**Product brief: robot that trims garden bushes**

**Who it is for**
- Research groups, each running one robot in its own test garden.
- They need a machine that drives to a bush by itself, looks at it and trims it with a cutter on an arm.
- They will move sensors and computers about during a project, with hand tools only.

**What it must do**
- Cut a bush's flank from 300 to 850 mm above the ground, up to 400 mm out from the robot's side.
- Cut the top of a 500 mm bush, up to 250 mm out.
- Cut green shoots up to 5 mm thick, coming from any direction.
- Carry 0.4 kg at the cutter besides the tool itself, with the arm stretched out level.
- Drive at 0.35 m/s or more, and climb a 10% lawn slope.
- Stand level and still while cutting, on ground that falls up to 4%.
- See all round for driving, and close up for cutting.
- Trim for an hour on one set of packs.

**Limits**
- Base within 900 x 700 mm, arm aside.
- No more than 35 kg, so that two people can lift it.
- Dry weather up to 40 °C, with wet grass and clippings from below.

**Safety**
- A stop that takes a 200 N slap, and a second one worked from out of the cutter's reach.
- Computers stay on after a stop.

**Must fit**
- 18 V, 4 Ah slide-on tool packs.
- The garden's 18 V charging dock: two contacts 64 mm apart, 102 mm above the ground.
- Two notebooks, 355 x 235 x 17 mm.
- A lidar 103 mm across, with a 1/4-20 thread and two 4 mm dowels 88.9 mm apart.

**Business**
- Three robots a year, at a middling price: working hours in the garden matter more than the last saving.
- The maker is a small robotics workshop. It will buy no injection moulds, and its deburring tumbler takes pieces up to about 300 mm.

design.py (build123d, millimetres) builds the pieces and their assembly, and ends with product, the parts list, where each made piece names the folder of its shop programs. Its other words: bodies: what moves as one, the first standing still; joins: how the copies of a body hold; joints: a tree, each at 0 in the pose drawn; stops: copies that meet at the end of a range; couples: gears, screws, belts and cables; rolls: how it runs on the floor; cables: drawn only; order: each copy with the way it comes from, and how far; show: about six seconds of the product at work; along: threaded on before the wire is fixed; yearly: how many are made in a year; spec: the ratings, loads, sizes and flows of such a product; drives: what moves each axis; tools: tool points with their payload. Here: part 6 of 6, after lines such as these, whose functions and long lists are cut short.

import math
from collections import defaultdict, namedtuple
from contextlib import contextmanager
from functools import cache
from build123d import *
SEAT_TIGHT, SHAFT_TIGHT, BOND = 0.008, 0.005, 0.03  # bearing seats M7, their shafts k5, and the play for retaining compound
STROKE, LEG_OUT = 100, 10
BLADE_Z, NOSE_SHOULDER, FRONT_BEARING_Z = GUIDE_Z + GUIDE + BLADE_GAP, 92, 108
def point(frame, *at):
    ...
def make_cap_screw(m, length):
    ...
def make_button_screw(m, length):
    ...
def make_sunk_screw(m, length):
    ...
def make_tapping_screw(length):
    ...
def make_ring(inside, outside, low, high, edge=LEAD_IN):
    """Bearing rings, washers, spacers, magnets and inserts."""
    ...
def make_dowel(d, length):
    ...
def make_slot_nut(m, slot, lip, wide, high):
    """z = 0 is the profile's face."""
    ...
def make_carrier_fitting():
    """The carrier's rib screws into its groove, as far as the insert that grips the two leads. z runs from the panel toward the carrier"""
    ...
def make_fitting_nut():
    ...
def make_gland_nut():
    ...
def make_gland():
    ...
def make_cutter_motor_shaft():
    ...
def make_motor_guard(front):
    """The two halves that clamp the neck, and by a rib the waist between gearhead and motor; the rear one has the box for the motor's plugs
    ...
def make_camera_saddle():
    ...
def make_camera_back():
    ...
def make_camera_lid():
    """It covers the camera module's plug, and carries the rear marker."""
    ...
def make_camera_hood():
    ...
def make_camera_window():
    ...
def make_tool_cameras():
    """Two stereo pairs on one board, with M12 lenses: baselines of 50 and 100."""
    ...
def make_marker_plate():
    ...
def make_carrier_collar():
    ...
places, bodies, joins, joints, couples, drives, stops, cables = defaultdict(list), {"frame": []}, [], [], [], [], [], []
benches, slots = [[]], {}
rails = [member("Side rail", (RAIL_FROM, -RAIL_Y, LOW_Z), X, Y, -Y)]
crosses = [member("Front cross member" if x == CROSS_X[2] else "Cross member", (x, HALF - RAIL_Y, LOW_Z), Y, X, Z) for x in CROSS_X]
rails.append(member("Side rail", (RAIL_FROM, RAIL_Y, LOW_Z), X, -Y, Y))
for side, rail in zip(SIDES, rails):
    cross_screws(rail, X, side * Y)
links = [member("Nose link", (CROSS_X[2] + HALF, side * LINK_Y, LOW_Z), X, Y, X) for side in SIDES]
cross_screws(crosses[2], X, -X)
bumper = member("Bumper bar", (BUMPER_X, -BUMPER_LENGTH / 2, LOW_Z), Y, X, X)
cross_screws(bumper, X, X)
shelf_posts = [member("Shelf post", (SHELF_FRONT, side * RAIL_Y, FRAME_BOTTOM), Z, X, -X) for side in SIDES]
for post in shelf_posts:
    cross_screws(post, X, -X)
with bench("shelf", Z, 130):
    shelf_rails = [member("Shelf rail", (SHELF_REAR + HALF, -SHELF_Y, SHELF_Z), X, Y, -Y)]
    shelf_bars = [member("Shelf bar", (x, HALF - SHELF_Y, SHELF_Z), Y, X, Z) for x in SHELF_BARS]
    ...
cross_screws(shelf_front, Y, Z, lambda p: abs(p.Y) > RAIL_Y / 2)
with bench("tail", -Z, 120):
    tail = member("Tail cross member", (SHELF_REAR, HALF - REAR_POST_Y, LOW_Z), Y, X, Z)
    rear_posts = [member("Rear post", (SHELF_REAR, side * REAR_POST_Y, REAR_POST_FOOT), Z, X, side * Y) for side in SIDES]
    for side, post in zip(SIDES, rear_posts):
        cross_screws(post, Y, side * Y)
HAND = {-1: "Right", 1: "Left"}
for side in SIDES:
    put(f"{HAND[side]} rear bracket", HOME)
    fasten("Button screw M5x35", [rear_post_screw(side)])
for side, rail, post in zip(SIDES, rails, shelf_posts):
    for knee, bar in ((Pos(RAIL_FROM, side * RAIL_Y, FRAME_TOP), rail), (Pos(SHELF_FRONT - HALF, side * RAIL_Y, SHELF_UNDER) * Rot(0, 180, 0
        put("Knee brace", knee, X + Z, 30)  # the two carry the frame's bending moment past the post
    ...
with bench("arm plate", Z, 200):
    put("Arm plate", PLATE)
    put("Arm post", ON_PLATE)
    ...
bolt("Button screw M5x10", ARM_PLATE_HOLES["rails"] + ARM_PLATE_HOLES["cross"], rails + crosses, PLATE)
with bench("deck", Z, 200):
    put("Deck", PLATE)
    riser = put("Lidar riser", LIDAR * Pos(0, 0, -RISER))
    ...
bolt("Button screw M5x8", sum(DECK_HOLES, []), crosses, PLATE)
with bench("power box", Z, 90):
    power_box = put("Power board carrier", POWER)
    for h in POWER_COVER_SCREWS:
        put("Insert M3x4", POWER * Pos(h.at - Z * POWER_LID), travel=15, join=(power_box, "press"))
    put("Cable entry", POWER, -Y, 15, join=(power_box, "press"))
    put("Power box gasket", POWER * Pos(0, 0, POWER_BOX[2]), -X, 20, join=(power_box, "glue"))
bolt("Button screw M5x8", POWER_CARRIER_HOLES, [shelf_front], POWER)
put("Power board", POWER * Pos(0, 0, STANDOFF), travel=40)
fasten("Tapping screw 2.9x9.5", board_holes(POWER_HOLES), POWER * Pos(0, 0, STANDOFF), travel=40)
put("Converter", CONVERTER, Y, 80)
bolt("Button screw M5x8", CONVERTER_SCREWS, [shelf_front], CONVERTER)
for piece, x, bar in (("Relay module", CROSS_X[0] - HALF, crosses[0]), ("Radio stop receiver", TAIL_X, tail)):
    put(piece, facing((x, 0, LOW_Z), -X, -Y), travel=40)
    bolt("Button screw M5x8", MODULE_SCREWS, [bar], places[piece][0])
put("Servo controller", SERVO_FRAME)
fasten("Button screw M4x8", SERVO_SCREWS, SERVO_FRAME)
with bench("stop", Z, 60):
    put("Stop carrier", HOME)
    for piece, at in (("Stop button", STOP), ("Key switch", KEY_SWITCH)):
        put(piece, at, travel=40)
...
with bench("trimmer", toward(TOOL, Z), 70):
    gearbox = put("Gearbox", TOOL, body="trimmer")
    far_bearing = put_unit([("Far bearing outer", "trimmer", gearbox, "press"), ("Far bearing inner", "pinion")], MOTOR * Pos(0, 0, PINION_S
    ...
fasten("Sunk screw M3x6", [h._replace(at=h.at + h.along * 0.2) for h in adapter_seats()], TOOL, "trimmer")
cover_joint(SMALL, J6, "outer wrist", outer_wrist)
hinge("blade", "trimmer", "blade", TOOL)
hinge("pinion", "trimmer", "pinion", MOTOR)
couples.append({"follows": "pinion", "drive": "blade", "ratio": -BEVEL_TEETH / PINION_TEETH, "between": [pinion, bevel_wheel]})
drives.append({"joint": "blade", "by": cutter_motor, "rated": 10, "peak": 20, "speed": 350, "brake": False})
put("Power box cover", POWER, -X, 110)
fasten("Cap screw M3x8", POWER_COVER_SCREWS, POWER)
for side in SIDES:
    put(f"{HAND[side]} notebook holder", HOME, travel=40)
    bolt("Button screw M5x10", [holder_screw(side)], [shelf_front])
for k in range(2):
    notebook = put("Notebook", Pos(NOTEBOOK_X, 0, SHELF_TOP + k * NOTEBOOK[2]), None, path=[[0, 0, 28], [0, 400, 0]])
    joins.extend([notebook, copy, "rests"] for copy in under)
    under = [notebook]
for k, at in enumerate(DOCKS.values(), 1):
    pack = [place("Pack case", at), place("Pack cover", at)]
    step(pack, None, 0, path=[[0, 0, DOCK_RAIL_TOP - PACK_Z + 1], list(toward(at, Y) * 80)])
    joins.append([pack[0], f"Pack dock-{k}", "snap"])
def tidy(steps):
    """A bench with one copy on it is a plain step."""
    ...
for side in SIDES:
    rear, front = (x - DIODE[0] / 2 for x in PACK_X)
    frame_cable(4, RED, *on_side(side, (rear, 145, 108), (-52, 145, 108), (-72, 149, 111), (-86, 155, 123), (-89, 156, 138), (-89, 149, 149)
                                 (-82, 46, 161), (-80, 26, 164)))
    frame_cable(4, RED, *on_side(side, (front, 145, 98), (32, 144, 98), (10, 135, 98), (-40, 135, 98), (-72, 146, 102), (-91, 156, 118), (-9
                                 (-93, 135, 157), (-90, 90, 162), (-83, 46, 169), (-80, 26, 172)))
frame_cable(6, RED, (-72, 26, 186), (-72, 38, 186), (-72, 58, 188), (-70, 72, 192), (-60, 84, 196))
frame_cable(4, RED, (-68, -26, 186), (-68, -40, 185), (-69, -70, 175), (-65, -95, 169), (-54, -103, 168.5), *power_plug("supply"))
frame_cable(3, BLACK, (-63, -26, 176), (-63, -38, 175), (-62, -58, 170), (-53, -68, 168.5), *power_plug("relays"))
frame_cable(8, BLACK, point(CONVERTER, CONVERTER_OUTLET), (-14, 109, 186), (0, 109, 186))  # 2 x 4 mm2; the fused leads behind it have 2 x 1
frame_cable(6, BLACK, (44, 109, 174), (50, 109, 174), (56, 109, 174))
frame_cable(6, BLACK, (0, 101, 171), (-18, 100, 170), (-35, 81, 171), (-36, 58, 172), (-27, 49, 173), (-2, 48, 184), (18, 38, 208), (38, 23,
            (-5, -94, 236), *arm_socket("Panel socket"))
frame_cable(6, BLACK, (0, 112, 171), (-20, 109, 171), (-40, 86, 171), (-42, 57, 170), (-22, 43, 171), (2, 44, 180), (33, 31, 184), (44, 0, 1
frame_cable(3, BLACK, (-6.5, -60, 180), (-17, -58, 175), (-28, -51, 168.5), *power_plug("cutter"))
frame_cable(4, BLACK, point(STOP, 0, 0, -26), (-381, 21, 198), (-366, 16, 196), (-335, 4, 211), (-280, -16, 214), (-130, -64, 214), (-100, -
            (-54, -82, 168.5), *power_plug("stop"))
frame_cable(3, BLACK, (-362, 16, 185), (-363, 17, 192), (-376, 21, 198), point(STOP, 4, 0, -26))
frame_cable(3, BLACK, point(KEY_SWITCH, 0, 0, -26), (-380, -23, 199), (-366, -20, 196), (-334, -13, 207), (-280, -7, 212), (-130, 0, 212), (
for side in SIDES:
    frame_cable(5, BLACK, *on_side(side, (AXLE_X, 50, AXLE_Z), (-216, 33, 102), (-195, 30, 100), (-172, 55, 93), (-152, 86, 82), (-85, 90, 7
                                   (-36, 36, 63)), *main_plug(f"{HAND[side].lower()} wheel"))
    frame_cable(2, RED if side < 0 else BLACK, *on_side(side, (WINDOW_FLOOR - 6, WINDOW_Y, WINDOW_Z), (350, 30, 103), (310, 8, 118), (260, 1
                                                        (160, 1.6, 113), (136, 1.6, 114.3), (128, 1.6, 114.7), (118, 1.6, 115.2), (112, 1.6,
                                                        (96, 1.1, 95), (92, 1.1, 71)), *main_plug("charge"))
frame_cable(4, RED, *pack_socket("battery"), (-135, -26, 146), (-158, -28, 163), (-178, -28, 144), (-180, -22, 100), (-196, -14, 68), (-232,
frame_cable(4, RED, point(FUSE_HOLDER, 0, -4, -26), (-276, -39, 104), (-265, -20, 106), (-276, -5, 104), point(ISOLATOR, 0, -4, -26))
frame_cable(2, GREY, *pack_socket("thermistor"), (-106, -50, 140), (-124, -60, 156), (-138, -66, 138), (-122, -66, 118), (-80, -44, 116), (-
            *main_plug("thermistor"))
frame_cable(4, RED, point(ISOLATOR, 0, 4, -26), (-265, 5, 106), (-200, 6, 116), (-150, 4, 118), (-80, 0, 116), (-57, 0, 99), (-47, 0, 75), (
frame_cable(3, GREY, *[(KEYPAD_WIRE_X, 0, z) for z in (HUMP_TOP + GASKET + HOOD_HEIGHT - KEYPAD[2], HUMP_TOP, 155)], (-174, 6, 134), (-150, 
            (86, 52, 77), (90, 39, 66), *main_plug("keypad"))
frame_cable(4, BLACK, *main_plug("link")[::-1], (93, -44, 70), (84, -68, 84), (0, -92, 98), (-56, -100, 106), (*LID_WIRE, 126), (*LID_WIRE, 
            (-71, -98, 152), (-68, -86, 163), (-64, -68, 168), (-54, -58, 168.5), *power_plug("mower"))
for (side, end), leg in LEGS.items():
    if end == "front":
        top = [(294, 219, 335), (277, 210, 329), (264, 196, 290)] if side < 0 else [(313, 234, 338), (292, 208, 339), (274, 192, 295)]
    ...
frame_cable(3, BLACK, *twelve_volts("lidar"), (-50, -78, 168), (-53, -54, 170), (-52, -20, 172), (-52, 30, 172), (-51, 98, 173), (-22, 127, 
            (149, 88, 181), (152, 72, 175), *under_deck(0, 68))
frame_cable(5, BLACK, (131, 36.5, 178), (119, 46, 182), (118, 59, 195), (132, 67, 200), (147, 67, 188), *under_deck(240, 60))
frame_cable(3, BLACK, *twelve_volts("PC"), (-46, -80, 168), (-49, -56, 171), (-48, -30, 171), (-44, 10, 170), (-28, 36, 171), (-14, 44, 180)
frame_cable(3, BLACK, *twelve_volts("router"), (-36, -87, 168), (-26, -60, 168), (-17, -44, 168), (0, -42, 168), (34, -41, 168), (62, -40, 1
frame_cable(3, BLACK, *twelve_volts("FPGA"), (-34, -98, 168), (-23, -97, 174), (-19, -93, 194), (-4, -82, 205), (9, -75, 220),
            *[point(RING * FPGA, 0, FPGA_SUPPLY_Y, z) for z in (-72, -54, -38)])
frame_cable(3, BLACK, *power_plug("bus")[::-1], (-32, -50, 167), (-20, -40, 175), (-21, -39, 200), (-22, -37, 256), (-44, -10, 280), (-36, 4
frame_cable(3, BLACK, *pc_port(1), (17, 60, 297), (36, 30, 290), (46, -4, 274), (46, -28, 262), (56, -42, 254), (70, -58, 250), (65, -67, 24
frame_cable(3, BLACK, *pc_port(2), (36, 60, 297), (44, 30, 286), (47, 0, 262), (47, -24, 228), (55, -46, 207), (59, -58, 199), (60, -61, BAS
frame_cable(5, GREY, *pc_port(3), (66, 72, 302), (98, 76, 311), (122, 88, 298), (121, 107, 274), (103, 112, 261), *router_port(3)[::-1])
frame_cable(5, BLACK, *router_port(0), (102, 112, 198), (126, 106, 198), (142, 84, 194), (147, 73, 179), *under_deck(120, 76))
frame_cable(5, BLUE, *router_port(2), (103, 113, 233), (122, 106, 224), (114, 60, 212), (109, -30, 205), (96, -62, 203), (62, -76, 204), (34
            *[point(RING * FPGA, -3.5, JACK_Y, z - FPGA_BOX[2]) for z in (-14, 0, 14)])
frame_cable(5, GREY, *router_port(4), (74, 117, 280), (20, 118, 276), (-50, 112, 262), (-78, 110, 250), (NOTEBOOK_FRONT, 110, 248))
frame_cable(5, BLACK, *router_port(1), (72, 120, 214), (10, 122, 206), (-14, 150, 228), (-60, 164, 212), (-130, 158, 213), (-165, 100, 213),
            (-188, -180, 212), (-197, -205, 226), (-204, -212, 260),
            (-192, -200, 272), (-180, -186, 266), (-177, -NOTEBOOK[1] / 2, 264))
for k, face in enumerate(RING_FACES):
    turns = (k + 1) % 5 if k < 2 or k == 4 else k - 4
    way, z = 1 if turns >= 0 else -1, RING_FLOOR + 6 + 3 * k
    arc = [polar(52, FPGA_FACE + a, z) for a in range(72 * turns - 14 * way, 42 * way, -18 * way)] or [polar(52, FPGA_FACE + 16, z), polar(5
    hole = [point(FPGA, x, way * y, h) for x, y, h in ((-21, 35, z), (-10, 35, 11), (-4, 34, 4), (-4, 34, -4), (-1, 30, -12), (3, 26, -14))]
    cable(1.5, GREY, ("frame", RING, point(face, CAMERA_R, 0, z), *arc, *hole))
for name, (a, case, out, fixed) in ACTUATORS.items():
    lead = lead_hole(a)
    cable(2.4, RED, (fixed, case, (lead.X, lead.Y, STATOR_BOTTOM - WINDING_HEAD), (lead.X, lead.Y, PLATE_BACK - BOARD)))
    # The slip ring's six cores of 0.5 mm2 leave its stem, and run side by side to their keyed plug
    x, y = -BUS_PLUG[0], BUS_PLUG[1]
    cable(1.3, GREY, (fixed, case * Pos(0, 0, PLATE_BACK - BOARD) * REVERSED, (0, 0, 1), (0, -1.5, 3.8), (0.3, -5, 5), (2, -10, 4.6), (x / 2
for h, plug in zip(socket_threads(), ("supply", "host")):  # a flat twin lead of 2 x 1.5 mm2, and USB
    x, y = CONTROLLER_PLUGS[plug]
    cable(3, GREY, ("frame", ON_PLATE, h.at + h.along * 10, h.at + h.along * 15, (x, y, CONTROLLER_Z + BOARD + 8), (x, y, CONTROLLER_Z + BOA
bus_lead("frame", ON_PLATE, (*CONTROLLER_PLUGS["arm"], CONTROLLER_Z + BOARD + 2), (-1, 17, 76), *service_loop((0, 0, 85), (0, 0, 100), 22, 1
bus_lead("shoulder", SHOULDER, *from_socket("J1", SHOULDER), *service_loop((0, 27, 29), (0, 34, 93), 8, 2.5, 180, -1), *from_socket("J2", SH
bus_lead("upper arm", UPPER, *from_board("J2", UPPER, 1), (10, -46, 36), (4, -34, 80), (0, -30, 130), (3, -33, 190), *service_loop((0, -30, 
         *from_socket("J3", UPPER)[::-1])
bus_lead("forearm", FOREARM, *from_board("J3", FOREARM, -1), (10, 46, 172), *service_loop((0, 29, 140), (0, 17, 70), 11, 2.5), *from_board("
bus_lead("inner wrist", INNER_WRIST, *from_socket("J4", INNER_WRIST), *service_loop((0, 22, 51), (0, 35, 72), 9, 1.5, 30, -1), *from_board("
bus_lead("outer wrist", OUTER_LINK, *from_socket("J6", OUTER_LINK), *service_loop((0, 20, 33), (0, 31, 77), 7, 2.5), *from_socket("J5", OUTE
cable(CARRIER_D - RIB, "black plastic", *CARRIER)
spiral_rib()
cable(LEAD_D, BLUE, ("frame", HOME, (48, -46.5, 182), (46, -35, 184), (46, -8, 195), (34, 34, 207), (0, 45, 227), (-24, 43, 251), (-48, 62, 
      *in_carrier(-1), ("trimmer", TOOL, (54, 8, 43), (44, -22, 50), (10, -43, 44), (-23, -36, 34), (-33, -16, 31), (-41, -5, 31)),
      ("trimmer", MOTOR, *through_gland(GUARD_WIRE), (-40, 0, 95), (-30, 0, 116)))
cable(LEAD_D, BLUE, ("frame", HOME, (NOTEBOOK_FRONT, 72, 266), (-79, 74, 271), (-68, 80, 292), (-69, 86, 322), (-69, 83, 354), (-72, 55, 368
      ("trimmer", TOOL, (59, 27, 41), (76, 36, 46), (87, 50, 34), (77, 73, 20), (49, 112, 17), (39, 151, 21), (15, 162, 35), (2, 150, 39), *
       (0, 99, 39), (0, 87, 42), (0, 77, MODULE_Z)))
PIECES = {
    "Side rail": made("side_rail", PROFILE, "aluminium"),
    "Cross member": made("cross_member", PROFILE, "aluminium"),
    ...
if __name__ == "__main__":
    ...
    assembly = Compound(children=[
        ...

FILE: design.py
        *[at * make_cutter_motor_shaft() for at in places["Cutter motor shaft"]],  # Cutter motor shaft
        *[at * make_ring(8, 12.5, 0, 7) for at in places["Pinion bearing inner"]],  # Pinion bearing inner
        *[at * make_ring(12.6, 22, 0, 7) for at in places["Pinion bearing outer"]],  # Pinion bearing outer
        *[at * make_ring(6, 8.2, 0, 5) for at in places["Far bearing inner"]],  # Far bearing inner
        *[at * make_ring(8.3, 13, 0, 5) for at in places["Far bearing outer"]],  # Far bearing outer
        *[at * make_ring(12, 17.1, 0, 8) for at in places["Front spindle bearing inner"]],  # Front spindle bearing inner
        *[at * make_ring(17.2, 28, 0, 8) for at in places["Front spindle bearing outer"]],  # Front spindle bearing outer
        *[at * make_ring(12, 18.4, 0, 10) for at in places["Rear spindle bearing inner"]],  # Rear spindle bearing inner
        *[at * make_ring(18.5, 32, 0, 10) for at in places["Rear spindle bearing outer"]],  # Rear spindle bearing outer
        *[at * make_motor_guard(True) for at in places["Guard front"]],  # Guard front
        *[at * make_motor_guard(False) for at in places["Guard back"]],  # Guard back
        *[at * make_camera_saddle() for at in places["Camera saddle"]],  # Camera saddle
        *[at * make_camera_back() for at in places["Camera back"]],  # Camera back
        *[at * make_camera_lid() for at in places["Camera lid"]],  # Camera lid
        *[at * make_camera_hood() for at in places["Camera hood"]],  # Camera hood
        *[at * make_carrier_collar() for at in places["Carrier collar"]],  # Carrier collar
        *[at * make_carrier_fitting() for at in places["Carrier fitting"]],  # Carrier fitting
        *[at * make_fitting_nut() for at in places["Fitting nut"]],  # Fitting nut
        *[at * make_gland() for at in places["Cable gland"]],  # Cable gland
        *[at * make_gland_nut() for at in places["Gland nut"]],  # Gland nut
        *[at * make_camera_window() for at in places["Camera window"]],  # Camera window
        *[at * make_marker_plate() for at in places["Marker plate"]],  # Marker plate
        *[at * make_tool_cameras() for at in places["Tool cameras"]],  # Tool cameras
        *[at * make_slot_nut(5, 6, 1.8, 10.4, 3.6) for at in places["Slot nut M5"]],  # Slot nut M5
        *[at * make_button_screw(6.35, 16) for at in places["Tripod screw 6.35x16"]],  # Tripod screw 6.35x16
        *[at * make_ring(5, 6, -8, 0, 0.1) for at in places["Insert M5x8"]],  # Insert M5x8
        *[at * make_ring(3, 4, -4, 0, 0.1) for at in places["Insert M3x4"]],  # Insert M3x4
        *[at * make_dowel(4, 10) for at in places["Dowel 4x10"]],  # Dowel 4x10
        *[at * make_dowel(2.5 + SHAFT_TIGHT, 12) for at in places["Dowel 2.5x12"]],  # Dowel 2.5x12
        *[at * make_button_screw(4, 10) for at in places["Button screw M4x10"]],  # Button screw M4x10
        *[at * make_button_screw(4, 8) for at in places["Button screw M4x8"]],  # Button screw M4x8
        *[at * make_button_screw(5, 10) for at in places["Button screw M5x10"]],  # Button screw M5x10
        *[at * make_button_screw(5, 12) for at in places["Button screw M5x12"]],  # Button screw M5x12
        *[at * make_button_screw(5, 16) for at in places["Button screw M5x16"]],  # Button screw M5x16
        *[at * make_button_screw(5, 30) for at in places["Button screw M5x30"]],  # Button screw M5x30
        *[at * make_button_screw(5, 35) for at in places["Button screw M5x35"]],  # Button screw M5x35
        *[at * make_button_screw(5, 45) for at in places["Button screw M5x45"]],  # Button screw M5x45
        *[at * make_button_screw(5, 8) for at in places["Button screw M5x8"]],  # Button screw M5x8
        *[at * make_button_screw(6, 16) for at in places["Button screw M6x16"]],  # Button screw M6x16
        *[at * make_button_screw(4, 16) for at in places["Button screw M4x16"]],  # Button screw M4x16
        *[at * make_cap_screw(2, 16) for at in places["Cap screw M2x16"]],  # Cap screw M2x16
        *[at * make_cap_screw(3, 10) for at in places["Cap screw M3x10"]],  # Cap screw M3x10
        *[at * make_cap_screw(3, 12) for at in places["Cap screw M3x12"]],  # Cap screw M3x12
        *[at * make_cap_screw(3, 14) for at in places["Cap screw M3x14"]],  # Cap screw M3x14
        *[at * make_cap_screw(4, 10) for at in places["Cap screw M4x10"]],  # Cap screw M4x10
        *[at * make_cap_screw(4, 12) for at in places["Cap screw M4x12"]],  # Cap screw M4x12
        *[at * make_cap_screw(6, 20) for at in places["Cap screw M6x20"]],  # Cap screw M6x20
        *[at * make_cap_screw(3, 8) for at in places["Cap screw M3x8"]],  # Cap screw M3x8
        *[at * make_sunk_screw(3, 6) for at in places["Sunk screw M3x6"]],  # Sunk screw M3x6
        *[at * make_sunk_screw(3, 8) for at in places["Sunk screw M3x8"]],  # Sunk screw M3x8
        *[at * make_sunk_screw(5, 10) for at in places["Sunk screw M5x10"]],  # Sunk screw M5x10
        *[at * make_sunk_screw(5, 16) for at in places["Sunk screw M5x16"]],  # Sunk screw M5x16
        *[at * make_sunk_screw(6, 14) for at in places["Sunk screw M6x14"]],  # Sunk screw M6x14
        *[at * make_sunk_screw(2.5, 8) for at in places["Sunk screw M2.5x8"]],  # Sunk screw M2.5x8
        *[at * make_tapping_screw(13) for at in places["Tapping screw 2.9x13"]],  # Tapping screw 2.9x13
        *[at * make_tapping_screw(9.5) for at in places["Tapping screw 2.9x9.5"]],  # Tapping screw 2.9x9.5
    ])

LEGS_DOWN = {f"{HAND[side].lower()} {end} leg": {"front": 45, "rear": 53}[end] for side, end in LEGS}

product = {
    "name": "TrimBot2020 garden trimming robot",
    "yearly": 3,
    "pieces": PIECES,
    "bodies": bodies,
    "joins": joins,  # glue between metal parts is retaining compound. Metric screws go in with thread locker, which no join names
    "joints": joints,
    "couples": couples,
    "stops": stops,
    "drives": drives,  # held out level with the payload, the arm asks 32.9 N m of J2, 15.1 of J3 and 4.7 of J4 and J5
    "tools": [{"on": "Blade-1", "at": list(point(TOOL, 0, 0, BLADE_Z)), "payload_kg": 0.4}],  # beside trimmer and cameras, which weigh 1.9 kg
    "rolls": {"along": [1, 0, 0], "wheels": rolling},
    # 18 V: four tool packs, each through its ideal diode and 30 A fuse and its own red lead -> relay module. With all drives at their peak they give 56 A together
    #   2 A fuse -> key switch -> 20 A relay -> 15 A fuse -> power board. With the key off, nothing behind the module is live
    #   80 A relay -> 50 A fuse -> converter, 24 V 25 A. The board reads that relay's auxiliary contact, and won't arm if it has stayed shut
    # Stop chain, 1 A fuse: stop button and radio stop (both normally closed) -> K1, which holds itself. Once it has dropped, only the radio's start key pulls it in again
    #   K1 -> the legs' rail, the 80 A relay's coil, the servo controller's enable input and RUN, the coil of the main board's relay; the board's controller reads it
    #   legs' rail -> four DRV8870 (1.8 A each) -> leg actuators. The controller reads each one's potentiometer, and its current, which rises as the foot bears
    # 24 V, 25 A: converter -> 2 x 4 mm2 -> fuse box, and from there three leads of 2 x 1.5 mm2
    #   10 A fuse -> T-coded socket of the arm's base (12 A) -> controller board -> three large (2.3 A peak) and three small (1 A peak) driver boards,
    #     by grey bus leads (1 mm2 a pole) through the slip rings, whose stems plug into the boards; each board drives its motor (red leads) and reads both encoder rings
    #     The arm has no brakes. Without supply a relay on each board shorts the windings, and the arm sinks at a few degrees a second
    #   15 A fuse -> servo controller (5 A, 10 A peak, which is 20 N m at the blade) -> cutter motor and its encoder (blue lead in the carrier)
    #   15 A fuse -> brake chopper. It holds the rail to 27 V: the blade brakes with 240 W at most and returns 8 J, and the arm 9 W as it is lowered
    # 12 V, 5 A: step-down on the power board, not cut by the stop -> mini PC, router, FPGA and the lidar's interface box, each by its own lead
    #   interface box -> lidar (8 W), and its data by Ethernet to the router; FPGA -> five stereo pairs
    # 5 V: upper notebook -> tool cameras (blue lead in the carrier). The notebooks run on their own batteries
    # 18 V: mower battery -> 10 A fuse in the tub's rear wall -> isolator -> main board and keypad; its relay -> two wheel motors (4.3 A peak each) with Hall sensors
    #   Without RUN that relay is open, whatever the controller does, and the bridges brake the wheels
    #   The nose's contacts feed the board's logic, even with the battery flat, and charge it through a switch on the board, which reads its thermistor (grey lead)
    # RS-485: mini PC -> power board -> main board. USB: mini PC -> A-coded socket of the arm's base, and -> servo controller, to start, stop and reverse the blade
    "cables": cables,
    "order": tidy(benches[0]),
    "show": [
        {"move": {"right caster": -90, "left caster": -90, "J2": -14, **{leg: -LEG_OUT for leg in LEGS_DOWN}}, "seconds": 0.8},
        {"move": {"roll": 250, "right caster wheel": 286, "left caster wheel": 286}, "seconds": 1.2},
        {"move": LEGS_DOWN, "seconds": 1},
        {"move": {"J1": 12, "J2": -22, "J3": 4, "J4": 18, "J5": -14, "J6": 14, "blade": 360}, "seconds": 1.2},
        {"move": {"J1": 22, "J2": -8, "J3": -12, "J4": 26, "J5": 8, "J6": -12, "blade": 720}, "seconds": 1.2},
        {"move": {"J1": -10, "J2": 6, "J3": -6, "J4": -14, "J5": -18, "J6": 16, "blade": 1080}, "seconds": 1.4},
        {"move": {"J1": 0, "J2": 0, "J3": 0, "J4": 0, "J5": 0, "J6": 0, "blade": 1440}, "seconds": 1.2},
    ],
    "spec": {"grams": 30000, "volts": 18,
             "loads": [{"on": "Stop button-1", "newtons": 200, "way": [0, 0, -1]}]},  # the slap of a palm
}
